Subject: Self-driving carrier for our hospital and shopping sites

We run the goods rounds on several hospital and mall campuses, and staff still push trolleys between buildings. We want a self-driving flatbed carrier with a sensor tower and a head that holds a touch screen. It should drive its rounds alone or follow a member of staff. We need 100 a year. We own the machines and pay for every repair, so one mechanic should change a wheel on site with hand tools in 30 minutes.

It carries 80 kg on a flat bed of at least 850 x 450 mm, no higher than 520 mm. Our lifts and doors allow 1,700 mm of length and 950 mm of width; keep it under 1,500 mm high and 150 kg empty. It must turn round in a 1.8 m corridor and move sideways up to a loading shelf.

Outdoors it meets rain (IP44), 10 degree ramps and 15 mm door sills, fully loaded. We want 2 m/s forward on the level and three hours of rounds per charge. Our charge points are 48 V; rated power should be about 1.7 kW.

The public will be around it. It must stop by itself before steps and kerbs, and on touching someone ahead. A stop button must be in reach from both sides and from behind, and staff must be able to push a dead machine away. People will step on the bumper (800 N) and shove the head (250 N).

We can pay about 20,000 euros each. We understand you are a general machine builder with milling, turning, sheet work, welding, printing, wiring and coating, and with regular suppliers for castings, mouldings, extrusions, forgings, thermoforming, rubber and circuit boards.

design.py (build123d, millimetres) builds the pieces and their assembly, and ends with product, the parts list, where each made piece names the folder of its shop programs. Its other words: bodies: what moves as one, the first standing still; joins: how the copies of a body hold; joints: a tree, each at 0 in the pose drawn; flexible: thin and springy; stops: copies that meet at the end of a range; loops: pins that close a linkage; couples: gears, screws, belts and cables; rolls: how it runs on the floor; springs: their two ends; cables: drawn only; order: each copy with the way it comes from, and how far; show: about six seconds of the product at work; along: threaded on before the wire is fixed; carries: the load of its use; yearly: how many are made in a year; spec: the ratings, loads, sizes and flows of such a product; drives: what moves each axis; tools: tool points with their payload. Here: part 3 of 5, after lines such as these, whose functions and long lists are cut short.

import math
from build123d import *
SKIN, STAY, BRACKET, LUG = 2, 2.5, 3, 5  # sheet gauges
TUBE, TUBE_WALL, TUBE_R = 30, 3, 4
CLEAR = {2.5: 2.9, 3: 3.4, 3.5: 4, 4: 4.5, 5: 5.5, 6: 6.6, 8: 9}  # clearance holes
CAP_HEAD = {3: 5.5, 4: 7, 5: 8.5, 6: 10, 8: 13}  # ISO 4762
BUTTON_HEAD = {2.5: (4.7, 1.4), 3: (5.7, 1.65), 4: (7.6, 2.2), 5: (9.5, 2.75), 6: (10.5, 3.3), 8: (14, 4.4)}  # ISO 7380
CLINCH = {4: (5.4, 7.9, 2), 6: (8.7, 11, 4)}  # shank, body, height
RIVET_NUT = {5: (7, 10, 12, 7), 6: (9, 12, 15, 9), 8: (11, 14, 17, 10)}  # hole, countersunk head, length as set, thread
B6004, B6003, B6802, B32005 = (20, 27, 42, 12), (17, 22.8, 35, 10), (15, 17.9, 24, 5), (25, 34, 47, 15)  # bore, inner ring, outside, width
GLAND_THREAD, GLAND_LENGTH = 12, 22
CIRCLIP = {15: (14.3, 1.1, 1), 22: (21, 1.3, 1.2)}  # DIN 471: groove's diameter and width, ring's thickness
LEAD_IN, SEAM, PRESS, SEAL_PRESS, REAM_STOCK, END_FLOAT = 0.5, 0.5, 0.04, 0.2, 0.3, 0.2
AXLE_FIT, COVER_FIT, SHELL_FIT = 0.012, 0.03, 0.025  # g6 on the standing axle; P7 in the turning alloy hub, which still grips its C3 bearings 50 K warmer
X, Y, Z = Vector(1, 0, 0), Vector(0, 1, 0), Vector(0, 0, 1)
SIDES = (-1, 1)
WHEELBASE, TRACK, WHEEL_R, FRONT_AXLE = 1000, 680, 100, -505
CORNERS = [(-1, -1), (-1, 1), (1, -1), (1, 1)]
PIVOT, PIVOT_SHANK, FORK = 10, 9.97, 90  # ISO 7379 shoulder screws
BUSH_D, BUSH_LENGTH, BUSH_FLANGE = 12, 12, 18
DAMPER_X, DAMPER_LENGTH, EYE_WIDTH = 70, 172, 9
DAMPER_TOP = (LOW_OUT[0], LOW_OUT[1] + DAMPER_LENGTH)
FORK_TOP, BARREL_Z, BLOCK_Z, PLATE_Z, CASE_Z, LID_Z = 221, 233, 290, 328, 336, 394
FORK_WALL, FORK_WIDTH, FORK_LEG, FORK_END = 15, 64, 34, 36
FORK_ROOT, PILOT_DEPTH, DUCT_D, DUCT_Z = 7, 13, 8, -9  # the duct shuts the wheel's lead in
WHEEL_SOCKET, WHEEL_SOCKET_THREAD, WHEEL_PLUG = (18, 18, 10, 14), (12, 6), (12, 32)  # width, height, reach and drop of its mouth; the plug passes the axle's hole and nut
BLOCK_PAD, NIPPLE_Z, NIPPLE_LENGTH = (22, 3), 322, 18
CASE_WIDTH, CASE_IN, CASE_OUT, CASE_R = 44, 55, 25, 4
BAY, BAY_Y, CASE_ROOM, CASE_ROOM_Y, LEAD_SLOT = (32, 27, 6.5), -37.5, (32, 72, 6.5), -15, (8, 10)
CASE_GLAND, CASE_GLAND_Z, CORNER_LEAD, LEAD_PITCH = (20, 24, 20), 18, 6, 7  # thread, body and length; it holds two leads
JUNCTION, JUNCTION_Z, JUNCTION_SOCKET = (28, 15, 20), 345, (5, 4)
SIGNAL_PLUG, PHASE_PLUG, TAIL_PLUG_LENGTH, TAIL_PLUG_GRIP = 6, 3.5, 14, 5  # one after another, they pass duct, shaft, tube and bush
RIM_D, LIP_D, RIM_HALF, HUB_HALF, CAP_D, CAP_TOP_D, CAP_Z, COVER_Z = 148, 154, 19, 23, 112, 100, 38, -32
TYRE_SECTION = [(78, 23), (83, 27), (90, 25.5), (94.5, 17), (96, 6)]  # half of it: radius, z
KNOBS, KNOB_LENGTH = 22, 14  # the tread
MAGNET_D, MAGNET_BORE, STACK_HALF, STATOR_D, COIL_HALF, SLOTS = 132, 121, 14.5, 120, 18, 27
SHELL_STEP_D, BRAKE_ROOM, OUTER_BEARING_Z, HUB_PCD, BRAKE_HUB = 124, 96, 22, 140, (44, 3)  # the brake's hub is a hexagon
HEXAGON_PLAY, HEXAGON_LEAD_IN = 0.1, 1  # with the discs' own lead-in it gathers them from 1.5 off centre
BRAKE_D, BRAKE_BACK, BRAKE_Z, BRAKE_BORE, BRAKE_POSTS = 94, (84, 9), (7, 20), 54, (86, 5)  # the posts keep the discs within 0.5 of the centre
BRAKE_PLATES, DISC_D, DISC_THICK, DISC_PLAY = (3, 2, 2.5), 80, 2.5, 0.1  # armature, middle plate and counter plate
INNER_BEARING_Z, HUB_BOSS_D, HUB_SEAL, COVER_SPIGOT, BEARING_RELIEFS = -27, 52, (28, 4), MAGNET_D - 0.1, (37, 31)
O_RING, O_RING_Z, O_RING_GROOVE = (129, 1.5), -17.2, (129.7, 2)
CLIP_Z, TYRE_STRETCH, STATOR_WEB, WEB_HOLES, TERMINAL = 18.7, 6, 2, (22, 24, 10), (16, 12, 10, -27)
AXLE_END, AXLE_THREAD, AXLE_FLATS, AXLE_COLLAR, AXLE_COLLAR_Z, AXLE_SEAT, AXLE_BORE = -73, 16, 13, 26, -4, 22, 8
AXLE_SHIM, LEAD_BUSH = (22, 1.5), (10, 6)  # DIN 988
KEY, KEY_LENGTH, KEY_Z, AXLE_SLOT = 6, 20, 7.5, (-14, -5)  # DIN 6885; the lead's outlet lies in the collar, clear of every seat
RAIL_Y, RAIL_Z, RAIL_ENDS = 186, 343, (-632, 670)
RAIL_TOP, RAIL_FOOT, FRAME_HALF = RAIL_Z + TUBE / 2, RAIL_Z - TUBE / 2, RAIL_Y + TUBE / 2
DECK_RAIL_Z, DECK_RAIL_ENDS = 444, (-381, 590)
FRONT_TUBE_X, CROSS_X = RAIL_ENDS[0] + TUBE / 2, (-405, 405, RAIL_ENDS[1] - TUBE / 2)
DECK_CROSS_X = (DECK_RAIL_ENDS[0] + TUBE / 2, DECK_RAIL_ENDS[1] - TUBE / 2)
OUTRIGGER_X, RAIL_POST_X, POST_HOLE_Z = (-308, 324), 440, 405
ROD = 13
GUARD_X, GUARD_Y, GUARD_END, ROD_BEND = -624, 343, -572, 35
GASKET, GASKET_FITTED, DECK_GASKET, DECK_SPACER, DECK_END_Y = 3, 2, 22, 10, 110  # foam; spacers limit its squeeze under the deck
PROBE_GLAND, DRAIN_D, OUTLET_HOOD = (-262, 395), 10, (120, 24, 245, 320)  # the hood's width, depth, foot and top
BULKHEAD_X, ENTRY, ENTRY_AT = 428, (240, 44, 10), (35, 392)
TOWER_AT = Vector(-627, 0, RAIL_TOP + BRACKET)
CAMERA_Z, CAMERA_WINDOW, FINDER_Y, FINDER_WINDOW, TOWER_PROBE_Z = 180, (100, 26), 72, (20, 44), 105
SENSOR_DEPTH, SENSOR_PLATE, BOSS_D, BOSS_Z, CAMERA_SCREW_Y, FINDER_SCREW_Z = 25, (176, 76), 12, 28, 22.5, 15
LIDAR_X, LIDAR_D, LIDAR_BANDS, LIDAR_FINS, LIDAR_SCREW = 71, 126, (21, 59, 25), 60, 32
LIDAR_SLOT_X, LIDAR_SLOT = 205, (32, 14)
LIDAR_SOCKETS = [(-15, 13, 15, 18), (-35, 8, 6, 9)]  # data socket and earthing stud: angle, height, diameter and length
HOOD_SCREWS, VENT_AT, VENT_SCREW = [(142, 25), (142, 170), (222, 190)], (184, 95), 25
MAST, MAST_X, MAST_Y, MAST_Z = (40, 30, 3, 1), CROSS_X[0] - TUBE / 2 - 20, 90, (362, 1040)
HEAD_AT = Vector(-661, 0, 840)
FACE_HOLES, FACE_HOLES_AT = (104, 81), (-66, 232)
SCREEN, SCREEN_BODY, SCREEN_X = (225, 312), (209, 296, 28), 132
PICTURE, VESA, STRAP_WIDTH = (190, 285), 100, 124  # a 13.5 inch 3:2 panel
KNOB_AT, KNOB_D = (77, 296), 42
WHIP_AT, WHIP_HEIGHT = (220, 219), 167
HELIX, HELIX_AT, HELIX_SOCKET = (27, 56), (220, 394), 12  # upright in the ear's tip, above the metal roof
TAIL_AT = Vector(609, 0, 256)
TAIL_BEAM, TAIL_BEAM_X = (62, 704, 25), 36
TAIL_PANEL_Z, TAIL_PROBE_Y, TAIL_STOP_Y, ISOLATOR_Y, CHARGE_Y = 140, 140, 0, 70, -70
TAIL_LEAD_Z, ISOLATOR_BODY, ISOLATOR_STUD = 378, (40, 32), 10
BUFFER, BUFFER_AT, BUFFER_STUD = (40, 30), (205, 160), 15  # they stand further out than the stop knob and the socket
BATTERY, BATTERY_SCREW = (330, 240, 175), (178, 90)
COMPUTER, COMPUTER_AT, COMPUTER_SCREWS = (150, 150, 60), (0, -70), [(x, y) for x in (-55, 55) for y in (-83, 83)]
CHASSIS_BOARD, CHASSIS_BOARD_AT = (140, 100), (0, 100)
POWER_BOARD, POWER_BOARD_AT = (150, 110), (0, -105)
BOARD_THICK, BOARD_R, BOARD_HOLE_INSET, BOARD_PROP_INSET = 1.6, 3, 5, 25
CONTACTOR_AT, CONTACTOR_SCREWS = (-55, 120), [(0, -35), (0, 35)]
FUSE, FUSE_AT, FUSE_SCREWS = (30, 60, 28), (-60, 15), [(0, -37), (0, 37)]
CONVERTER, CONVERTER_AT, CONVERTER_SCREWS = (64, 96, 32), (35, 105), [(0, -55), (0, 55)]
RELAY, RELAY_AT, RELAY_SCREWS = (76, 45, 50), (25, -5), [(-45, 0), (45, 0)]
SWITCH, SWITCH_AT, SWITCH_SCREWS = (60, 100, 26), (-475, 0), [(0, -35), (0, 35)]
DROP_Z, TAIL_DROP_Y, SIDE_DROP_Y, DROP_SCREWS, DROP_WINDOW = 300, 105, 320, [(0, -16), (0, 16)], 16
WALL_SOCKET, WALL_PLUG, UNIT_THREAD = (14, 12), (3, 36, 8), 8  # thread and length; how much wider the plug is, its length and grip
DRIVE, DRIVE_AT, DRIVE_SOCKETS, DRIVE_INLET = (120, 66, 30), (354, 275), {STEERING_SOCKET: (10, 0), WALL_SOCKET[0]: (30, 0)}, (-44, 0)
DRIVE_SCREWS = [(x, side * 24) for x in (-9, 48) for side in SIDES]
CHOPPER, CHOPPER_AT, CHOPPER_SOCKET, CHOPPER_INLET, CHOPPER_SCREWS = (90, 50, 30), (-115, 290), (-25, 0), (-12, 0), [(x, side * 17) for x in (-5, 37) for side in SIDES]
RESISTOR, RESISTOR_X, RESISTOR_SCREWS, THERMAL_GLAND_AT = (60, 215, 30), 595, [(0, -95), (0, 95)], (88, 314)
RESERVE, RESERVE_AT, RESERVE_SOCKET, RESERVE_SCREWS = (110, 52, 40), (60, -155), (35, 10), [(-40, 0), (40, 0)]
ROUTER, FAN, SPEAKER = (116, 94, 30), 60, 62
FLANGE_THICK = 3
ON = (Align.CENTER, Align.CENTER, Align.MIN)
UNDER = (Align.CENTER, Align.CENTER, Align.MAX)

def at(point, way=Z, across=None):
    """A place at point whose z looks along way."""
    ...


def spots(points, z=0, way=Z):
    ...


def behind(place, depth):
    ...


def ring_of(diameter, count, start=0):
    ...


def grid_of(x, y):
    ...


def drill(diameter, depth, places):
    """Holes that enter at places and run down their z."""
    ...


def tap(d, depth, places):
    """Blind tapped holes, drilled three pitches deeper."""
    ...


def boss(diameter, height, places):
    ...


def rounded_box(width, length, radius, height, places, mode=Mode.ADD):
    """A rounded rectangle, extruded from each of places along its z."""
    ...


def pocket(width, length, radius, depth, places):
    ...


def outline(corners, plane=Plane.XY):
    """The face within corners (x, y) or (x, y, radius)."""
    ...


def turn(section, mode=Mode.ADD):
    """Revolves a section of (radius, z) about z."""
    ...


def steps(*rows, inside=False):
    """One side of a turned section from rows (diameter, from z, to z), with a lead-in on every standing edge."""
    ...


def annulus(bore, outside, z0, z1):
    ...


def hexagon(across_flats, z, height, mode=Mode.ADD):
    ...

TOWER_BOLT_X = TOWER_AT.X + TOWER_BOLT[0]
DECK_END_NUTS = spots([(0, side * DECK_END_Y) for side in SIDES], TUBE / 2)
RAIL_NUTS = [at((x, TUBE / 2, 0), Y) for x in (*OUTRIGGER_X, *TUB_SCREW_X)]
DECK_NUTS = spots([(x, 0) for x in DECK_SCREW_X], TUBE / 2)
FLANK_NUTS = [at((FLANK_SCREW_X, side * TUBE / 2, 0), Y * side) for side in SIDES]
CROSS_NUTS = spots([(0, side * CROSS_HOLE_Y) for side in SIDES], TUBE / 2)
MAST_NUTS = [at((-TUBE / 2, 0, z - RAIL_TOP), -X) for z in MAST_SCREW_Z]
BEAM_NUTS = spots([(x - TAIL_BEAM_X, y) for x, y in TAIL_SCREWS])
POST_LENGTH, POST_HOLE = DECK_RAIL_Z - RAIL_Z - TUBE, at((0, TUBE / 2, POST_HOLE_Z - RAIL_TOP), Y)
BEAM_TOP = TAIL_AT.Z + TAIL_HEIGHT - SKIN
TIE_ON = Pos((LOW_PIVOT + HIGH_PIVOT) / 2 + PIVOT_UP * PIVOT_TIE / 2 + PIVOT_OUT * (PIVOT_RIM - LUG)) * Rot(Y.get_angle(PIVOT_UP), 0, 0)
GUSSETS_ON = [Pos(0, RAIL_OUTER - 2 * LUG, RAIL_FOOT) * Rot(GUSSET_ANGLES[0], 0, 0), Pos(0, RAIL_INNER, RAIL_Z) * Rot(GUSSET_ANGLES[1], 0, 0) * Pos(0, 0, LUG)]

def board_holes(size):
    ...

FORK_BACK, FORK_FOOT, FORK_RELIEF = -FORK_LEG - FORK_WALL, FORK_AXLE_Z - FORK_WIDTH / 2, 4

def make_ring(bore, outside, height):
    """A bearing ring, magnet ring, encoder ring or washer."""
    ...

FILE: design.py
def make_tail_plug(diameter):
    """Its origin is on the junction's top."""
    top = TAIL_PLUG_LENGTH - TAIL_PLUG_GRIP
    with BuildPart() as plug:
        turn([*shank(diameter, TAIL_PLUG_GRIP), (diameter / 2, top - 3), (diameter / 2 - 0.6, top), (0, top)])
    return plug.part


def make_case_gland():
    """It is split, so it closes round leads that have their plugs on."""
    thread, body, length = CASE_GLAND
    wall = (CASE_WIDTH - BAY[0]) / 2
    with BuildPart() as gland:
        turn([(0, -wall), (thread / 2, -wall), (thread / 2, 0), (body / 2, 0), (body / 2, length - 5), (thread / 2 - 1, length), (0, length)])
        hexagon(body, 0, 4)
        drill(CORNER_LEAD + 0.4, length + wall, spots([(side * LEAD_PITCH / 2, 0) for side in SIDES], length))
    return gland.part


WHEEL_PLUG_THREAD = (10, 6)
WHEEL_SOCKET_MOUTH = at((0, -WHEEL_SOCKET[3], WHEEL_SOCKET[2]), -Y)


def make_wheel_socket():
    """A swivelling elbow on the bracket's leg; its mouth looks down. It comes with its four tails and their plugs."""
    width, height = WHEEL_SOCKET[:2]
    with BuildPart() as socket:
        boss(width, height, [Location()])
        boss(*WHEEL_SOCKET_THREAD, spots([(0, 0)], 0, -Z))
        boss(WHEEL_PLUG[0] + 2, -WHEEL_SOCKET_MOUTH.position.Y, [behind(WHEEL_SOCKET_MOUTH, 0)])
        drill(*WHEEL_PLUG_THREAD, [WHEEL_SOCKET_MOUTH])
    return socket.part


def make_wheel_plug():
    (diameter, length), (thread, grip) = WHEEL_PLUG, WHEEL_PLUG_THREAD
    with BuildPart() as plug:
        turn([*shank(thread, grip - 0.5), (diameter / 2, 0), (diameter / 2, length - 10), (CORNER_LEAD / 2 + 1, length), (0, length)])
    return plug.part


def make_grease_nipple():
    with BuildPart() as nipple:
        turn([*shank(5, 5.5), (2.5, NIPPLE_LENGTH - 6), (2, NIPPLE_LENGTH - 5), (3, NIPPLE_LENGTH - 2.5), (1.5, NIPPLE_LENGTH), (0, NIPPLE_LENGTH)])
        hexagon(7, 0, 3)
    return nipple.part


# ---- Hub motor

INNER_BEARING_END, OUTER_BEARING_END = INNER_BEARING_Z + B6004[3], OUTER_BEARING_Z + B6003[3]
AXLE_SHOULDER = AXLE_SHIM[1] - FORK_LEG
AXLE_OUTSIDE = steps((AXLE_THREAD, AXLE_END, AXLE_SHOULDER), (B6004[0] - AXLE_FIT, AXLE_SHOULDER, INNER_BEARING_END), (AXLE_COLLAR, INNER_BEARING_END, AXLE_COLLAR_Z), (AXLE_SEAT, AXLE_COLLAR_Z, OUTER_BEARING_Z), (B6003[0] - AXLE_FIT, OUTER_BEARING_Z, OUTER_BEARING_END))
AXLE_THREAD_END, KEY_DEPTH, AXLE_BORE_END, CLIP_GROOVE = FORK_BACK + 3, 3.5, AXLE_SLOT[1] - 1, CIRCLIP[AXLE_SEAT][:2]


def make_axle():
    with BuildPart() as axle:
        turn([(0, AXLE_END), *AXLE_OUTSIDE, (0, OUTER_BEARING_END)])
        turn(annulus(CLIP_GROOVE[0], AXLE_COLLAR, CLIP_Z, CLIP_Z + CLIP_GROOVE[1]), Mode.SUBTRACT)
        drill(AXLE_BORE, AXLE_BORE_END - AXLE_END, [at((0, 0, AXLE_END), -Z)])
        drill(*LEAD_BUSH, [at((0, 0, AXLE_END), -Z)])
        with Locations(*[(side * (AXLE_FLATS + 4) / 2, 0, AXLE_END) for side in SIDES]):
            Box(4, AXLE_THREAD, AXLE_SHOULDER - AXLE_END, align=ON, mode=Mode.SUBTRACT)
        pocket(KEY, KEY_LENGTH, KEY, KEY_DEPTH, [at((0, AXLE_SEAT / 2, KEY_Z), Y)])
        pocket(AXLE_BORE, AXLE_SLOT[1] - AXLE_SLOT[0], AXLE_BORE, AXLE_COLLAR / 2 + 1, [at((0, -AXLE_COLLAR / 2, sum(AXLE_SLOT) / 2), -Y)])  # the lead comes out here
    return axle.part


def make_lead_bush():
    """Seals and grips the hub lead in the axle's end."""
    seat, length = LEAD_BUSH[0] / 2 + 0.3, LEAD_BUSH[1]
    with BuildPart() as bush:
        turn([(CORNER_LEAD / 2, 1.5), (6, 1.5), (6, 0), (seat, 0), (seat, 1 - length), (seat - 0.6, -length), (CORNER_LEAD / 2, -length)])
    return bush.part


def make_o_ring():
    bore, cord = O_RING
    with BuildPart() as ring:
        Torus((bore + cord) / 2, cord / 2)
    return ring.part


def make_key():
    with BuildPart() as key:
        rounded_box(KEY, KEY_LENGTH, KEY, KEY, [Location()])
    return key.part


def keyway(z0, z1):
    with Locations((0, AXLE_SEAT / 2, z0)):
        Box(KEY + 0.03, 5.6, z1 - z0, align=ON, mode=Mode.SUBTRACT)


SHELL_OUTSIDE = [(RIM_D / 2 - LEAD_IN, -RIM_HALF), (RIM_D / 2, LEAD_IN - RIM_HALF), (RIM_D / 2, RIM_HALF), (LIP_D / 2, RIM_HALF), (LIP_D / 2, HUB_HALF), (CAP_D / 2, HUB_HALF, 2), (CAP_TOP_D / 2, CAP_Z, 4)]
SHELL_FLOOR = OUTER_BEARING_END + 2
SHELL_INSIDE = steps((MAGNET_D, -RIM_HALF, STACK_HALF), (SHELL_STEP_D, STACK_HALF, RIM_HALF), (BRAKE_ROOM, RIM_HALF, OUTER_BEARING_Z), (B6003[2] - SHELL_FIT, OUTER_BEARING_Z, OUTER_BEARING_END + END_FLOAT),
                     (BEARING_RELIEFS[1], OUTER_BEARING_END + END_FLOAT, SHELL_FLOOR), inside=True)[:-2] + [(BEARING_RELIEFS[1] / 2, SHELL_FLOOR)]
HUB_THREAD, HUB_SCREWS, JACK_SCREWS = 10, ring_of(HUB_PCD, 6), ring_of(HUB_PCD, 2, 30)


def brake_hub(plane, play=0):
    with BuildSketch(plane) as section:
        RegularPolygon(BRAKE_HUB[0] / 2 + play, 6, major_radius=False)
        fillet(section.vertices(), BRAKE_HUB[1])
    return section.sketch.face()

def make_hub_shell():
    """Its rim is knurled for the tyre; the brake's discs float on the hexagon round its bearing."""
    with BuildPart() as shell:
        turn([*SHELL_OUTSIDE, (0, CAP_Z), (0, SHELL_FLOOR), *SHELL_INSIDE[::-1]])
        with BuildSketch(Plane.XY.offset(OUTER_BEARING_Z)) as room:
            Circle(BRAKE_ROOM / 2)
            add(brake_hub(Plane.XY), mode=Mode.SUBTRACT)
        extrude(room.sketch, amount=SHELL_FLOOR - OUTER_BEARING_Z, mode=Mode.SUBTRACT)
        chamfer(shell.faces().filter_by(Plane.XY).filter_by_position(Axis.Z, OUTER_BEARING_Z - 0.1, OUTER_BEARING_Z + 0.1)[0].outer_wire().edges(), HEXAGON_LEAD_IN)
        tap(4, HUB_THREAD, spots(HUB_SCREWS, -RIM_HALF, -Z))
    return shell.part


COVER_OUTSIDE = [(CAP_TOP_D / 2, COVER_Z, 3), (CAP_D / 2, -HUB_HALF, 2), (LIP_D / 2, -HUB_HALF), (LIP_D / 2, -RIM_HALF), (COVER_SPIGOT / 2, -RIM_HALF), *steps((COVER_SPIGOT, -RIM_HALF, INNER_BEARING_END))[2:],
                 (SHELL_STEP_D / 2, INNER_BEARING_END), (SHELL_STEP_D / 2, -RIM_HALF), (HUB_BOSS_D / 2, -RIM_HALF), *steps((HUB_BOSS_D, -RIM_HALF, INNER_BEARING_END))[2:]]
COVER_INSIDE = steps((HUB_SEAL[0], COVER_Z, COVER_Z + HUB_SEAL[1]), (BEARING_RELIEFS[0], COVER_Z + HUB_SEAL[1], INNER_BEARING_Z), (B6004[2] - COVER_FIT, INNER_BEARING_Z, INNER_BEARING_END), inside=True)
O_RING_WALLS = [O_RING_Z + side * O_RING_GROOVE[1] / 2 for side in SIDES]


def make_hub_cover():
    with BuildPart() as cover:
        turn(COVER_OUTSIDE + COVER_INSIDE[::-1])
        turn(annulus(O_RING_GROOVE[0], MAGNET_D, *O_RING_WALLS), Mode.SUBTRACT)
        drill(CLEAR[4], HUB_HALF - RIM_HALF, spots(HUB_SCREWS, -RIM_HALF))
        drill(4, HUB_HALF - RIM_HALF, spots(JACK_SCREWS, -RIM_HALF))  # tapped for jacking screws
    return cover.part


def make_hub_stator():
    with BuildPart() as stator:
        half = [(18, STATOR_WEB), (BRAKE_BACK[0] / 2 + 0.5, STATOR_WEB), (BRAKE_BACK[0] / 2 + 0.5, STACK_HALF), (48, STACK_HALF), (50, COIL_HALF), (56, COIL_HALF), (58, STACK_HALF), (STATOR_D / 2, STACK_HALF)]
        turn([((AXLE_SEAT - PRESS) / 2, AXLE_COLLAR_Z), ((AXLE_SEAT - PRESS) / 2, BRAKE_Z[0]), (18, BRAKE_Z[0]), *half, *[(r, -z) for r, z in half[::-1]], (18, AXLE_COLLAR_Z)])
        with PolarLocations(55, SLOTS):
            Box(14, 1.5, 2 * COIL_HALF, mode=Mode.SUBTRACT)
        keyway(AXLE_COLLAR_Z, BRAKE_Z[0])
        drill(WEB_HOLES[2], 2 * STATOR_WEB, spots(grid_of(*WEB_HOLES[:2]), STATOR_WEB))
        rounded_box(*TERMINAL[:2], 2, TERMINAL[2], spots([(0, TERMINAL[3])], -STATOR_WEB, -Z))  # the terminal block, where the lead meets windings, Hall sensors, encoder and brake
    return stator.part


BRAKE_PLATE_Z = [BRAKE_Z[1] + sum(BRAKE_PLATES[:k]) + k * (DISC_THICK + 2 * DISC_PLAY) for k in range(3)]
DISC_Z = [z + thick + DISC_PLAY for z, thick in zip(BRAKE_PLATE_Z[:2], BRAKE_PLATES)]


def make_brake_magnet():
    """Coil and springs, with armature, middle plate and counter plate on three posts: the springs' force and the air gap stay within it."""
    (foot, face), (back, step), bore, clip = BRAKE_Z, BRAKE_BACK, (AXLE_SEAT - PRESS) / 2, 17
    with BuildPart() as brake:
        turn([(bore, foot), (back / 2, foot), (back / 2, foot + step), (BRAKE_D / 2, foot + step), (BRAKE_D / 2, face), (clip, face), (clip, CLIP_Z), (bore, CLIP_Z)])
        for z, thick in zip(BRAKE_PLATE_Z, BRAKE_PLATES):
            turn(annulus(BRAKE_BORE, BRAKE_D, z, z + thick))
        boss(BRAKE_POSTS[1], BRAKE_PLATE_Z[2] - face, spots(ring_of(BRAKE_POSTS[0], 3), face))
        keyway(*BRAKE_Z)
    return brake.part


def make_brake_disc():
    """Lined on both faces."""
    with BuildPart() as disc:
        boss(DISC_D, DISC_THICK, [Location()])
        extrude(brake_hub(Plane.XY, HEXAGON_PLAY), amount=DISC_THICK, mode=Mode.SUBTRACT)
        chamfer(disc.faces().sort_by(Axis.Z)[-1].inner_wires()[0].edges(), LEAD_IN)
    return disc.part


def make_circlip(shaft):
    groove, _, thick = CIRCLIP[shaft]
    with BuildPart() as clip:
        boss(groove + 5, thick, spots([(0, -0.7)]))
        boss(4.4, thick, spots([(side * 3.2, groove / 2 + 1.7) for side in SIDES]))
        drill(groove, thick, spots([(0, 0)], thick))
        drill(2, thick, spots([(side * 3.2, groove / 2 + 1.9) for side in SIDES], thick))
        with Locations((0, groove / 2 + 1.5)):
            Box(2, 8, thick, align=ON, mode=Mode.SUBTRACT)
    return clip.part


def make_tyre():
    half = [((RIM_D - TYRE_STRETCH) / 2, RIM_HALF), (TYRE_SECTION[0][0], RIM_HALF), *TYRE_SECTION]
    with BuildPart() as tyre:
        with BuildSketch(Plane.XZ):
            with BuildLine():
                Polyline(*half[2::-1], *[(r, -z) for r, z in half[:3]])
                Spline(*TYRE_SECTION, *[(r, -z) for r, z in TYRE_SECTION[::-1]])
            make_face()
        revolve(axis=Axis.Z)
        with BuildPart(mode=Mode.PRIVATE) as blocks:
            for side in SIDES:
                for section, start in (([(93, 1.5), (WHEEL_R, 1.5), (WHEEL_R - 0.5, 10), (93, 10)], 0), ([(91, 13), (98.5, 13), (95, 23.5), (88, 23.5)], 180 / KNOBS)):
                    span = math.degrees(KNOB_LENGTH / WHEEL_R)
                    revolve(outline([(r, side * z) for r, z in section], Plane.XZ.rotated((0, 0, 90 + start - span / 2))), Axis.Z, span)
        with PolarLocations(0, KNOBS):
            add(blocks.part)
    return tyre.part


# ---- Standard parts


def shank(d, length):
    tip = min(0.12 * d, 0.6)
    return [(0, -length), (d / 2 - tip, -length), (d / 2, tip - length), (d / 2, 0)]


SOCKET = {2.5: 2, 3: 2.5, 4: 3, 5: 4, 6: 5, 8: 6}


def make_cap_screw(d, length):
    r = CAP_HEAD[d] / 2
    with BuildPart() as screw:
        turn([*shank(d, length), (r, 0), (r, 0.9 * d), (0.9 * r, d), (0, d)])
        hexagon(SOCKET[d], 0.45 * d, d, Mode.SUBTRACT)
    return screw.part


def make_button_screw(d, length):
    head, height = BUTTON_HEAD[d]
    with BuildPart() as screw:
        with BuildSketch(Plane.XZ):
            with BuildLine():
                Polyline((0.2 * head, height), (0, height), *shank(d, length), (head / 2, 0), (head / 2, 0.15 * height))
                ThreePointArc((head / 2, 0.15 * height), (0.37 * head, 0.7 * height), (0.2 * head, height))
            make_face()
        revolve(axis=Axis.Z)
        hexagon(0.6 * d, 0.4 * height, height, Mode.SUBTRACT)
    return screw.part


def make_sunk_screw(d, length):
    with BuildPart() as screw:
        turn([*shank(d, length)[:3], (d / 2, -0.62 * d), (1.12 * d, 0), (0, 0)])
        hexagon(0.6 * d, -0.4 * d, d, Mode.SUBTRACT)
    return screw.part


def make_tapping_screw():
    with BuildPart() as screw:
        turn([(0, -9.5), (0.35, -9.5), (1.75, -6.7), (1.75, 0), (3.3, 0), (3.3, 1.7), (2.25, 2.9), (0, 2.9)])
    return screw.part


SHOULDER_THREAD = 13


def make_shoulder_screw(length):
    with BuildPart() as screw:
        turn([*shank(8, length + SHOULDER_THREAD)[:3], (4, -length), (PIVOT_SHANK / 2 - LEAD_IN, -length), (PIVOT_SHANK / 2, LEAD_IN - length), (PIVOT_SHANK / 2, 0), (8, 0), (8, 6.3), (7.3, 7), (0, 7)])
        hexagon(5, 3.5, 4, Mode.SUBTRACT)
    return screw.part


def make_nut(d, across_flats, height, collar=0.0):
    corner, edge = across_flats / math.sqrt(3), 0.06 * across_flats
    with BuildPart() as nut:
        turn([(d / 2, 0), (across_flats / 2, 0), (corner, edge), (corner, height - edge), (across_flats / 2, height), (d / 2, height)])
        hexagon(across_flats, 0, height, Mode.INTERSECT)
        if collar:
            turn([(d / 2, height), (0.47 * across_flats, height), (0.4 * across_flats, height + collar), (d / 2, height + collar)])
    return nut.part


def make_clinch_nut(d):
    neck, body, height = CLINCH[d]
    with BuildPart() as nut:
        turn([(d / 2, -0.9), (neck / 2, -0.9), (neck / 2, 0), (body / 2, 0), (body / 2, height), (d / 2, height)])
    return nut.part


def make_rivet_nut(d):
    """Without the bulge that setting raises behind the wall"""
    hole, head, length, threaded = RIVET_NUT[d]
    with BuildPart() as nut:
        turn([(d / 2 + 0.2, 0), (head / 2, 0), (hole / 2, (hole - head) / 2), (hole / 2, -length), (d / 2, -length), (d / 2, threaded - length), (d / 2 + 0.2, threaded - length)])
    return nut.part


def make_dowel(d, length):
    with BuildPart() as dowel:
        turn([(0, 0), (0.4 * d, 0), (d / 2, 0.1 * d), (d / 2, length - 0.1 * d), (0.4 * d, length), (0, length)])
    return dowel.part


def make_bush():
    bore, seat = (PIVOT + 0.04) / 2, (BUSH_D + PRESS) / 2
    with BuildPart() as bush:
        turn([(bore, 1), (BUSH_FLANGE / 2, 1), (BUSH_FLANGE / 2, 0), (seat, 0), (seat, 1 + LEAD_IN - BUSH_LENGTH), (seat - LEAD_IN, 1 - BUSH_LENGTH), (bore, 1 - BUSH_LENGTH)])
    return bush.part


def make_gland():
    with BuildPart() as gland:
        turn([(3.6, -8), (GLAND_THREAD / 2, -8), (GLAND_THREAD / 2, 5.5), (8.3, 5.5), (8.3, 16), (6, GLAND_LENGTH), (3.6, GLAND_LENGTH)])
        hexagon(15, 0, 3.5)
        drill(7.2, 3.5, spots([(0, 0)], 3.5))
    return gland.part


def grommet(size, holes):
    """Rubber that snaps into a window of that size; holes: (x, y, diameter)."""
    width, length, radius = size
    rounded_box(width, length, radius, -SKIN, [Location()])
    rounded_box(width + 4, length + 4, radius + 2, 1.5, [Location()])
    rounded_box(width + 1.6, length + 1.6, radius + 0.8, -1.5, spots([(0, 0)], -SKIN))
    for x, y, diameter in holes:
        drill(diameter, SKIN + 3, spots([(x, y)], 1.5))


def make_lidar_grommet():
    with BuildPart() as rubber:
        grommet((*LIDAR_SLOT, LIDAR_SLOT[1] / 2), [(0, 0, 5)])
    return rubber.part


def make_drain_valve():
    """A duckbill: it lets water out and no spray in."""
    with BuildPart() as rubber:
        grommet((DRAIN_D, DRAIN_D, DRAIN_D / 2), [])
        turn([(0, 0), (4, 0), (4, 4), (1.5, 9), (0, 9)])
        drill(5, SKIN + 5, spots([(0, 0)], -SKIN - 1.5, -Z))
    return rubber.part


def make_buffer():
    diameter, height = BUFFER
    with BuildPart() as buffer:
        turn([*shank(8, BUFFER_STUD), (diameter / 2, 0), (diameter / 2, height, 4), (0, height)])
    return buffer.part


def make_entry_plate():
    panel = TAIL_AT.Z + TAIL_PANEL_Z
    leads = [(ISOLATOR_Y - ISOLATOR_STUD, panel, 6), (ISOLATOR_Y + ISOLATOR_STUD, panel, 6), (CHARGE_Y, panel, 7), (TAIL_STOP_Y, panel, 4), (TAIL_PROBE_Y, TAIL_LEAD_Z, 4)]
    with BuildPart() as rubber:
        grommet(ENTRY, [(y - ENTRY_AT[0], z - ENTRY_AT[1], diameter + 0.2) for y, z, diameter in leads])
    return rubber.part


def make_filter_mat():
    with BuildPart() as mat:
        rounded_box(110, 56, 3, 4, [Location()])
    return mat.part


def make_inlet_filter():
    with BuildPart() as mat:
        boss(FAN - 4, 4, [Location()])
    return mat.part


def make_foam_tape(length, section):
    with BuildPart() as foam:
        Box(length, *section, align=ON)
    return foam.part


def make_screen_gasket():
    with BuildPart() as gasket:
        rounded_box(*SCREEN, 3, GASKET, [Location()])
        pocket(SCREEN_BODY[0] + 1, SCREEN_BODY[1] + 1, 3, GASKET, spots([(0, 0)], GASKET))
    return gasket.part


# ---- Bought units; a panel device has its panel's face at z = 0

PROBE_DEPTH, STOP_BUTTON_DEPTH, TAIL_DEVICE_DEPTH, ISOLATOR_NECK, PLUG = 20, 36, 30, 8, 10


def make_probe():
    with BuildPart() as probe:
        turn([(0, -PROBE_DEPTH), (11, -PROBE_DEPTH), (11, 0), (17.5, 0), (17.5, 2.5, 1.5), (10, 2.5), (10, 6, 1.5), (0, 6)])
    return probe.part


def make_button_body():
    with BuildPart() as body:
        turn([(0, -STOP_BUTTON_DEPTH), (10.5, -STOP_BUTTON_DEPTH), (10.5, -14), (11, -14), (11, 0), (15, 0), (15, 6), (7, 6), (7, -10), (0, -10)])
    return body.part


STOP_TRAVEL, PUSH_TRAVEL = 4, 2


def make_stop_knob():
    with BuildPart() as knob:
        turn([(0, STOP_TRAVEL - 10), (6.95, STOP_TRAVEL - 10), (6.95, 6 + STOP_TRAVEL), (KNOB_D / 2, 6 + STOP_TRAVEL), (KNOB_D / 2, 22, 2), (0, 22)])
    return knob.part


def make_button_cap():
    with BuildPart() as cap:
        turn([(0, PUSH_TRAVEL - 10), (6.95, PUSH_TRAVEL - 10), (6.95, 6 + PUSH_TRAVEL), (11, 6 + PUSH_TRAVEL), (11, 12, 1), (0, 12)])
    return cap.part


KEY_TURN = 45


def make_key_barrel():
    """Flush with its bezel; the key is not in it."""
    with BuildPart() as barrel:
        turn([(0, -10), (6.95, -10), (6.95, 6, 0.5), (0, 6)])
        pocket(2, 8, 0.5, 12, spots([(0, 0)], 6))  # key slot
    return barrel.part


def make_isolator():
    """It goes in from behind the panel, and its nut goes on outside."""
    r, back = ISOLATOR_BODY[0] / 2, -SKIN - ISOLATOR_BODY[1]
    with BuildPart() as switch:
        turn([(0, back), (r, back, 3), (r, -SKIN), (11, -SKIN), (11, ISOLATOR_NECK, 1), (0, ISOLATOR_NECK)])
        boss(8, PLUG, spots([(side * ISOLATOR_STUD, 0) for side in SIDES], back, -Z))
        pocket(2.5, 10, 0.5, 6, spots([(0, 0)], ISOLATOR_NECK))  # key slot
    return switch.part


def make_charge_socket():
    with BuildPart() as socket:
        turn([(0, -TAIL_DEVICE_DEPTH), (11, -TAIL_DEVICE_DEPTH), (11, 0), (15, 0), (15, 3), (11, 3), (11, 12), (9, 12), (9, 0), (0, 0)])
        boss(2.5, 9, spots(ring_of(9, 3)))
    return socket.part


LIDAR_SOCKET_ENDS = [Rot(0, 0, angle) * at((LIDAR_D / 2 + length, 0, z), X) for angle, z, _, length in LIDAR_SOCKETS]


def make_lidar_base():
    height = LIDAR_BANDS[0]
    with BuildPart() as base:
        turn([(0, 0), (LIDAR_D / 2, 0, 2), (LIDAR_D / 2, height), (0, height)])
        for end, (*_, diameter, length) in zip(LIDAR_SOCKET_ENDS, LIDAR_SOCKETS):
            boss(diameter, length + 2, [behind(end, 0)])
        drill(5, 10, spots(grid_of(LIDAR_SCREW, LIDAR_SCREW), 0, -Z))
    return base.part


def make_lidar_window():
    return make_ring(LIDAR_D - 8, LIDAR_D - 1, LIDAR_BANDS[1])


def make_lidar_cap():
    height = LIDAR_BANDS[2]
    with BuildPart() as cap:
        turn([(0, 0), (LIDAR_D / 2, 0), (LIDAR_D / 2, height - 6), (LIDAR_D / 2 - 4, height - 2), (0, height)])
        with Locations((0, 0, height - 14)), PolarLocations(LIDAR_D / 2, LIDAR_FINS):
            Box(7, 2.6, 14, align=ON, mode=Mode.SUBTRACT)
    return cap.part


def make_camera():
    """Its back is at z = 0."""
    with BuildPart() as camera:
        rounded_box(CAMERA_WINDOW[0] - 1, CAMERA_WINDOW[1] - 1, CAMERA_WINDOW[1], SENSOR_DEPTH, [Location()])
        drill(10, 0.5, spots([(x, 0) for x in (-34, -10, 16, 34)], SENSOR_DEPTH))
        drill(3, 6, spots([(side * CAMERA_SCREW_Y, 0) for side in SIDES], 0, -Z))
    return camera.part


def make_range_finder():
    with BuildPart() as finder:
        rounded_box(FINDER_WINDOW[0] - 1, FINDER_WINDOW[1] - 1, 1, SENSOR_DEPTH, [Location()])
        drill(10, 0.5, spots([(0, -9), (0, 9)], SENSOR_DEPTH))
        drill(3, 6, spots([(0, side * FINDER_SCREW_Z) for side in SIDES], 0, -Z))
    return finder.part


SCREEN_SOCKET = (60, -100)


def make_screen():
    with BuildPart() as screen:
        rounded_box(*SCREEN, 3, 1.5, [Location()])
        pocket(*PICTURE, 1, 0.3, spots([(0, 0)], 1.5))
        rounded_box(*SCREEN_BODY[:2], 3, -SCREEN_BODY[2], [Location()])
        drill(4, 8, spots(grid_of(VESA / 2, VESA / 2), -SCREEN_BODY[2], -Z))
        boss(12, PLUG, spots([SCREEN_SOCKET], -SCREEN_BODY[2], -Z))
    return screen.part


ROUTER_SOCKETS = [(side * 40, y) for side in SIDES for y in (25, 0, -25)] + [(0, -25)]


def make_router():
    with BuildPart() as router:
        rounded_box(*ROUTER[:2], 4, ROUTER[2], [Location()])
        drill(2.5, 6, spots(grid_of(FACE_HOLES[0] / 2, FACE_HOLES[1] / 2), 0, -Z))
        boss(10, PLUG, spots(ROUTER_SOCKETS, ROUTER[2]))
    return router.part


WHIP_OFFSET, WHIP_STUD = 26, 10


def make_whip_base():
    with BuildPart() as base:
        turn([(0, -WHIP_STUD), (5, -WHIP_STUD), (5, 0), (8.5, 0), (8.5, WHIP_OFFSET - 6), (0, WHIP_OFFSET - 6)])
    return base.part


def make_whip():
    with BuildPart() as whip:
        turn([(0, -9), (6, -9, 2), (6, 38), (8.5, 42), (8.5, WHIP_HEIGHT, 4), (0, WHIP_HEIGHT)])
    return whip.part


PATCH, PATCH_AT = (30, 60, 6), (216, 300)


def make_patch_antenna():
    with BuildPart() as antenna:
        rounded_box(*PATCH[:2], 3, PATCH[2], [Location()])
    return antenna.part


def make_helix_antenna():
    diameter, height = HELIX
    with BuildPart() as antenna:
        turn([(0, -PLUG), (4, -PLUG), (4, 0), (diameter / 2, 0), (diameter / 2, height, 5), (0, height)])
    return antenna.part


VENT_DEPTH = 25


def make_fan():
    with BuildPart() as fan:
        rounded_box(FAN, FAN, 4, VENT_DEPTH, [Location()])
        drill(FAN - 4, VENT_DEPTH, spots([(0, 0)], VENT_DEPTH))
        boss(24, VENT_DEPTH - 2, spots([(0, 0)], 2))
        with Locations((0, 0, VENT_DEPTH - 3)):
            Box(FAN - 2, 3, 3, align=ON)
        for bore in (30, 39, 48):
            turn(annulus(bore, bore + 3, VENT_DEPTH - 2, VENT_DEPTH))
        with Locations((0, 0, 12)), PolarLocations(19, 7):
            Box(16, 1, 16, rotation=(45, 0, 0))
        drill(4, 10, spots(grid_of(VENT_SCREW, VENT_SCREW), 0, -Z))
    return fan.part


def make_speaker():
    with BuildPart() as speaker:
        rounded_box(SPEAKER, SPEAKER, 5, 8, [Location()])
        turn([(0, 0), (27, 0), (27, 8), (18, 16), (18, VENT_DEPTH), (0, VENT_DEPTH)])
        turn([(0, 0), (25, 0), (8, 10), (0, 8)], Mode.SUBTRACT)
        drill(4, 8, spots(grid_of(VENT_SCREW, VENT_SCREW), 0, -Z))
    return speaker.part


def cased(size, screws, sockets, hole=CLEAR[4], socket=12):
    """A case on a foot plate with holes at screws, and keyed sockets on its top."""
    foot = [max(size[k], 2 * max(abs(screw[k]) for screw in screws) + 2.4 * hole) for k in (0, 1)]
    rounded_box(*foot, 3, FLANGE_THICK, [Location()])
    rounded_box(*size[:2], 3, size[2], [Location()])
    drill(hole, FLANGE_THICK, spots(screws, FLANGE_THICK))
    boss(socket, PLUG, spots(sockets, size[2]))


BATTERY_SOCKETS = {"plus": (140, 40), "minus": (140, -80), "charge": (140, -40), "data": (-140, 80)}
COMPUTER_SOCKETS = {"supply": (55, 55), "network": (-60, 55), "camera": (-60, 30), "screen": (-60, 5), "speaker": (-35, 55)}
CONTACTOR_SOCKETS, CONTACTOR_HEIGHT = {"in": (13, 0), "out": (-13, 0), "coil": (0, -17)}, 58
FUSE_SOCKETS = {"in": (0, -16), "out": (0, 16)}
CONVERTER_SOCKETS = {"in": (0, -30), "out": (0, 30)}
RELAY_SOCKETS = {"coil": (-27, 12), "torque off": (-27, -12), "board": (-9, 12), "head": (-9, -12), "edge": (27, -14), "tail": (27, 0), "resistor": (27, 14)}
SWITCH_SOCKETS = {"supply": (15, 35), "computer": (15, 0), "lidar": (-15, 0), "router": (-15, 35)}
DROP_HEIGHT = 22


def make_battery():
    with BuildPart() as battery:
        cased(BATTERY, grid_of(*BATTERY_SCREW), BATTERY_SOCKETS.values(), CLEAR[6], 20)
    return battery.part


def make_computer():
    with BuildPart() as computer:
        cased(COMPUTER, COMPUTER_SCREWS, COMPUTER_SOCKETS.values())
        with Locations((10, 0, COMPUTER[2])), GridLocations(8, 0, 8, 1):
            Box(4, COMPUTER[1], 12, align=UNDER, mode=Mode.SUBTRACT)
    return computer.part


def make_contactor():
    with BuildPart() as contactor:
        cased((40, 40, FLANGE_THICK), CONTACTOR_SCREWS, [(0, 0)])
        boss(54, CONTACTOR_HEIGHT, [Location()])
        boss(12, PLUG, spots(CONTACTOR_SOCKETS.values(), CONTACTOR_HEIGHT))
    return contactor.part


def make_fuse_holder():
    with BuildPart() as holder:
        cased(FUSE, FUSE_SCREWS, FUSE_SOCKETS.values())
    return holder.part


def make_converter():
    with BuildPart() as converter:
        cased(CONVERTER, CONVERTER_SCREWS, CONVERTER_SOCKETS.values())
        with Locations(*[(x, 0, CONVERTER[2]) for x in (-24, -14, 14, 24)]):
            Box(5, CONVERTER[1], 8, align=UNDER, mode=Mode.SUBTRACT)
    return converter.part


def make_safety_relay():
    with BuildPart() as relay:
        cased(RELAY, RELAY_SCREWS, RELAY_SOCKETS.values())
    return relay.part


def make_network_switch():
    with BuildPart() as switch:
        rounded_box(*SWITCH[:2], 3, SWITCH[2], [Location()])
        boss(12, PLUG, spots(SWITCH_SOCKETS.values(), SWITCH[2]))
        drill(4, 8, spots(SWITCH_SCREWS, 0, -Z))
    return switch.part


def make_drop_sensor():
    """Its field is 60 degrees each way: from nose and tail it takes in both wheel tracks from 0.6 m on."""
    with BuildPart() as sensor:
        rounded_box(22, 42, 3, DROP_HEIGHT, [Location()])
        drill(3, 6, spots(DROP_SCREWS, 0, -Z))
        drill(DROP_WINDOW - 4, 1, spots([(0, 0)], 0, -Z))
    return sensor.part


def sheet_unit(size, screws, inlets=(), outlets=()):
    """A case that is screwed to a sheet from behind; keyed sockets stand on its top (inlets) and pass through the sheet (outlets: thread, point)."""
    rounded_box(*size[:2], 3, size[2], [Location()])
    drill(4, UNIT_THREAD, spots(screws, 0, -Z))
    for point in inlets:
        boss(WALL_SOCKET[0], PLUG, spots([point], size[2]))
    for diameter, point in outlets:
        boss(diameter, WALL_SOCKET[1], spots([point], 0, -Z))


def make_corner_drive():
    with BuildPart() as drive:
        sheet_unit(DRIVE, DRIVE_SCREWS, [DRIVE_INLET], DRIVE_SOCKETS.items())
    return drive.part


def make_brake_chopper():
    with BuildPart() as chopper:
        sheet_unit(CHOPPER, CHOPPER_SCREWS, [CHOPPER_INLET], [(WALL_SOCKET[0], CHOPPER_SOCKET)])
    return chopper.part


def make_brake_resistor():
    with BuildPart() as resistor:
        sheet_unit(RESISTOR, RESISTOR_SCREWS)
        with Locations((0, 0, RESISTOR[2])), GridLocations(8, 0, 6, 1):
            Box(4, RESISTOR[1], 4, align=UNDER, mode=Mode.SUBTRACT)
    return resistor.part


def make_reserve_battery():
    with BuildPart() as battery:
        sheet_unit(RESERVE, RESERVE_SCREWS, [RESERVE_SOCKET])
    return battery.part


def make_wall_plug(size):
    """Its origin is on the socket's end."""
    wider, length, grip = WALL_PLUG
    with BuildPart() as plug:
        turn([(0, 0), (size / 2, 0), (size / 2, -grip), ((size + wider) / 2, -grip), ((size + wider) / 2, length - 12), (CORNER_LEAD / 2 + 1.5, length), (0, length)])
    return plug.part


# ---- Boards


def bare_board(size):
    with BuildPart() as board:
        rounded_box(*size, BOARD_R, BOARD_THICK, [Location()])
        drill(3.2, BOARD_THICK, spots(board_holes(size), BOARD_THICK))
    return board.part


def make_power_board():
    return bare_board(POWER_BOARD)


def make_chassis_board():
    return bare_board(CHASSIS_BOARD)


# ---- Layout: where each copy sits and on which body, in the order of assembly

PLACES, BODIES, JOINS, ORDER = {}, {"frame": []}, [], []
JOINTS, LOOPS, COUPLES, STOPS, SPRINGS, DRIVES, WHEELS = [], [], [], [], [], [], []
TOWER, HEAD, TAIL = Pos(TOWER_AT), Pos(HEAD_AT), Pos(TAIL_AT)


def axis_of(place):
    return (place * Pos(0, 0, 1)).position - place.position


def fit(piece, *places, body="frame"):
    """Adds copies of a piece, and gives their names."""
    before = len(PLACES.setdefault(piece, []))
    PLACES[piece] += places
    names = [f"{piece}-{before + n + 1}" for n in range(len(places))]
    BODIES.setdefault(body, []).extend(names)
    return names


def put(names, way=None, travel=60, then=None):
    """A step; then: a second move, on the way out."""
    if then:
        return [{"put": names, "path": [tuple(Vector(way).normalized() * travel), tuple(then)]}]
    return [{"put": names, "from": tuple(Vector(way).normalized()), "travel": travel} if way else {"put": names}]


def join(names, to, how):
    JOINS.extend([name, other, how] for name in names for other in to)
    return names


def insert(piece, places, travel=30, body="frame", into=(), how="press", then=None):
    """Screws, nuts and the like: each comes in along its own axis."""
    ways = {}
    for name, place in zip(join(fit(piece, *places, body=body), into, how), places):
        ways.setdefault(tuple(round(v, 6) for v in axis_of(place)), []).append(name)
    return [step for way, names in ways.items() for step in put(names, way, travel, then)]


def group(name, *stages):
    ORDER.append({"group": name, "steps": [step for stage in stages for step in stage]})
    return ["@" + name]


def within(frame, places):
    return [frame * place for place in places]


def corner_at(i, j):
    return Pos(FRONT_AXLE + (i > 0) * WHEELBASE, j * TRACK / 2) * Rot(0, 0, 90 - 90 * j)


def hub_at(i, j):
    return corner_at(i, j) * Pos(0, 0, WHEEL_R) * Rot(-90, 0, 0)


def rivet_nuts(d, host, frame, places):
    return insert(f"Rivet nut M{d}", within(frame, places), 20, into=[host], how="crimp")


def panel_device(piece, places):
    return insert(piece, places, 50) + insert("Panel nut", [behind(place, SKIN) for place in places], 40)

def weld_frame():
    rails = fit("Long rail", *[Pos(0, side * RAIL_Y, RAIL_Z) * Rot(90 - 90 * side, 0, 0) for side in SIDES])
    deck_rails = fit("Deck rail", *[Pos(0, side * RAIL_Y, DECK_RAIL_Z) for side in SIDES])
    crosses = fit("Front tube", Pos(FRONT_TUBE_X, 0, RAIL_Z)) + fit("Cross tube", *[Pos(x, 0, RAIL_Z) for x in CROSS_X])
    stages = [put(rails[:1]), put(join(crosses, rails, "weld"), Y), put(rails[1:], Y)]
    stages.append(put(join(fit("Mast post", *[Pos(CROSS_X[0], side * MAST_Y, RAIL_TOP) for side in SIDES]), crosses[1:2], "weld"), Z))
    tail_posts = []
    for side, rail, deck_rail in zip(SIDES, rails, deck_rails):
        foot = Pos(0, side * RAIL_Y, RAIL_TOP)
        outward = foot * Rot(0, 0, 90 - 90 * side)
        posts = fit("Deck post", *[Pos(x, 0) * outward for x in (*OUTRIGGER_X, DECK_CROSS_X[1])]) + fit("Rail post", Pos(RAIL_POST_X, 0) * outward)
        tail_posts += join(fit("Tail post", Pos(TAIL_AT.X + TAIL_BEAM_X, 0) * foot), [rail], "weld")
        guard = fit("Front guard", Pos(GUARD_X, side * (RAIL_Y - TUBE / 2), RAIL_TOP + ROD / 2) * Rot(90 - 90 * side, 0, 0))
        caps = [at((x - way * BRACKET, side * RAIL_Y, DECK_RAIL_Z), X * way) for way, x in zip(SIDES, DECK_RAIL_ENDS)]
        capped = group(f"{deck_rail} with caps", put([deck_rail]), insert("Rail cap", caps, 20, into=[deck_rail], how="weld"))
        stages += [put(join(posts, [rail, deck_rail], "weld") + tail_posts[-1:] + join(guard, [rail], "weld"), Z), put(capped, Z)]
    stages.append(put(join(fit("Deck tube", *[Pos(x, 0, DECK_RAIL_Z) for x in DECK_CROSS_X]), deck_rails, "weld"), Z))
    stages.append(put(join(fit("Tail beam", Pos(TAIL_AT.X + TAIL_BEAM_X, 0, BEAM_TOP)), tail_posts, "weld"), Z))
    for i, j in CORNERS:
        corner, rail = corner_at(i, j), [rails[j > 0]]
        lugs = [corner * at((i * j * DAMPER_X + x, *DAMPER_TOP), X) for x in (PIVOT / 2, -PIVOT / 2 - LUG)]
        bracket = join(fit("Pivot bracket", corner), rail, "weld")
        tie, (under, over) = join(fit("Pivot tie", corner * TIE_ON), bracket, "weld"), join(fit("Pivot gusset", *within(corner, GUSSETS_ON)), bracket + rail, "weld")
        stages.append(put(group(f"{bracket[0]} box", put(bracket), put(tie, Y * j), put([under], Y * j), put([over], Y * j + Z)), -Z))
        stages += [put(join(fit("Damper lug", lug), rail, "weld"), Y * j) for lug in lugs]
    for piece, d, places in (("Long rail", 5, RAIL_NUTS), ("Deck rail", 5, DECK_NUTS), ("Cross tube", 5, CROSS_NUTS), ("Deck post", 5, [POST_HOLE]), ("Mast post", 6, MAST_NUTS), ("Tail beam", 5, BEAM_NUTS)):
        stages += [rivet_nuts(d, f"{piece}-{n}", frame, places) for n, frame in enumerate(PLACES[piece], 1)]
    for side, rail, deck_rail, nut in zip(SIDES, rails, deck_rails, FLANK_NUTS):
        stages += [rivet_nuts(8, rail, Pos(0, side * RAIL_Y), spots([(TOWER_BOLT_X, 0)], RAIL_TOP)), rivet_nuts(5, deck_rail, Pos(0, side * RAIL_Y, DECK_RAIL_Z), [nut])]
    return group("frame", *stages, rivet_nuts(5, "Deck tube-1", PLACES["Deck tube"][0], DECK_END_NUTS))


def build_wheel(name, i, j):
    """The bearings slide onto the axle. Guide studs in the shell's screw holes keep the magnets off the stator while jacking screws let the shell down.
    The brake's discs are first set in line on a hexagon gauge; 24 V on the hub's lead keeps them free while the shell is rocked and its hexagon finds them."""
    hub, out, fork, wheel = hub_at(i, j), Y * j, f"{name} fork", f"{name} wheel"

    def part(piece, z=0, body=wheel):
        return fit(piece, hub * Pos(0, 0, z), body=body)

    def bearing(piece, z, seat):
        return part(f"{piece} inner ring", z, fork) + join(part(f"{piece} outer ring", z), seat, "press")

    axle, shell, cover, stator, tyre = part("Axle", body=fork), part("Hub shell"), part("Hub cover"), part("Hub stator", body=fork), part("Tyre")
    magnets = join(part("Hub magnet ring", -STACK_HALF), shell, "glue")
    outer = group(f"{name} hub shell", put(shell), put(bearing("Outer wheel bearing", OUTER_BEARING_Z, shell), -out), put(magnets, -out),
                  put(join(tyre, shell, "press"), -out))  # the tyre is warmed and stretched on, a new one over the lip of the shut hub
    inner = group(f"{name} hub cover", put(cover), put(bearing("Inner wheel bearing", INNER_BEARING_Z, cover), out, 30), put(join(part("Hub seal", COVER_Z), cover, "press"), -out, 20),
                  put(join(part("Wheel encoder ring", -RIM_HALF), cover, "glue"), out, 20), [{"put": part("O-ring", O_RING_Z), "in_place": "opened"}])
    reader = fit("Encoder head", hub * at((HUB_BOSS_D / 2, 0, -STATOR_WEB - 6), X, Z), body=fork)
    brake = join(part("Brake magnet", body=fork), axle, "press") + [disc for z in DISC_Z for disc in part("Brake disc", z)]
    DRIVES.append({"joint": wheel, "by": stator + magnets, "rated": 11, "peak": 25, "speed": 1500, "brake": True})
    WHEELS.append([wheel, *tyre])
    return group(wheel, put(axle), insert("Key", [hub * at((0, AXLE_SEAT / 2 - KEY_DEPTH, KEY_Z), Y)], 15, fork), put(join(stator, axle, "press"), out), put(join(reader, stator, "glue"), -out),
                 put(brake, out), put(part("Circlip", CLIP_Z, fork), out, 20), put(inner, -out), put(outer, out, 70), insert("Hub screw", within(hub, spots(HUB_SCREWS, -HUB_HALF, -Z)), 20, wheel),
                 put(part("Axle shim", -FORK_LEG, fork), -out, 50), insert("Lead bush", [behind(hub, -AXLE_END)], 15, fork, axle))


def case_gland_on(side):
    return at((side * CASE_WIDTH / 2, BAY_Y, CASE_Z + CASE_GLAND_Z), X * side)


def junction_on(side):
    return Pos(side * (JUNCTION[0] - BAY[0]) / 2, BAY_Y, JUNCTION_Z)


WHEEL_SOCKET_ON = at((0, FORK_BACK, FORK_TOP + DUCT_Z), -Y)
WHEEL_PLUG_ON = WHEEL_SOCKET_ON * WHEEL_SOCKET_MOUTH
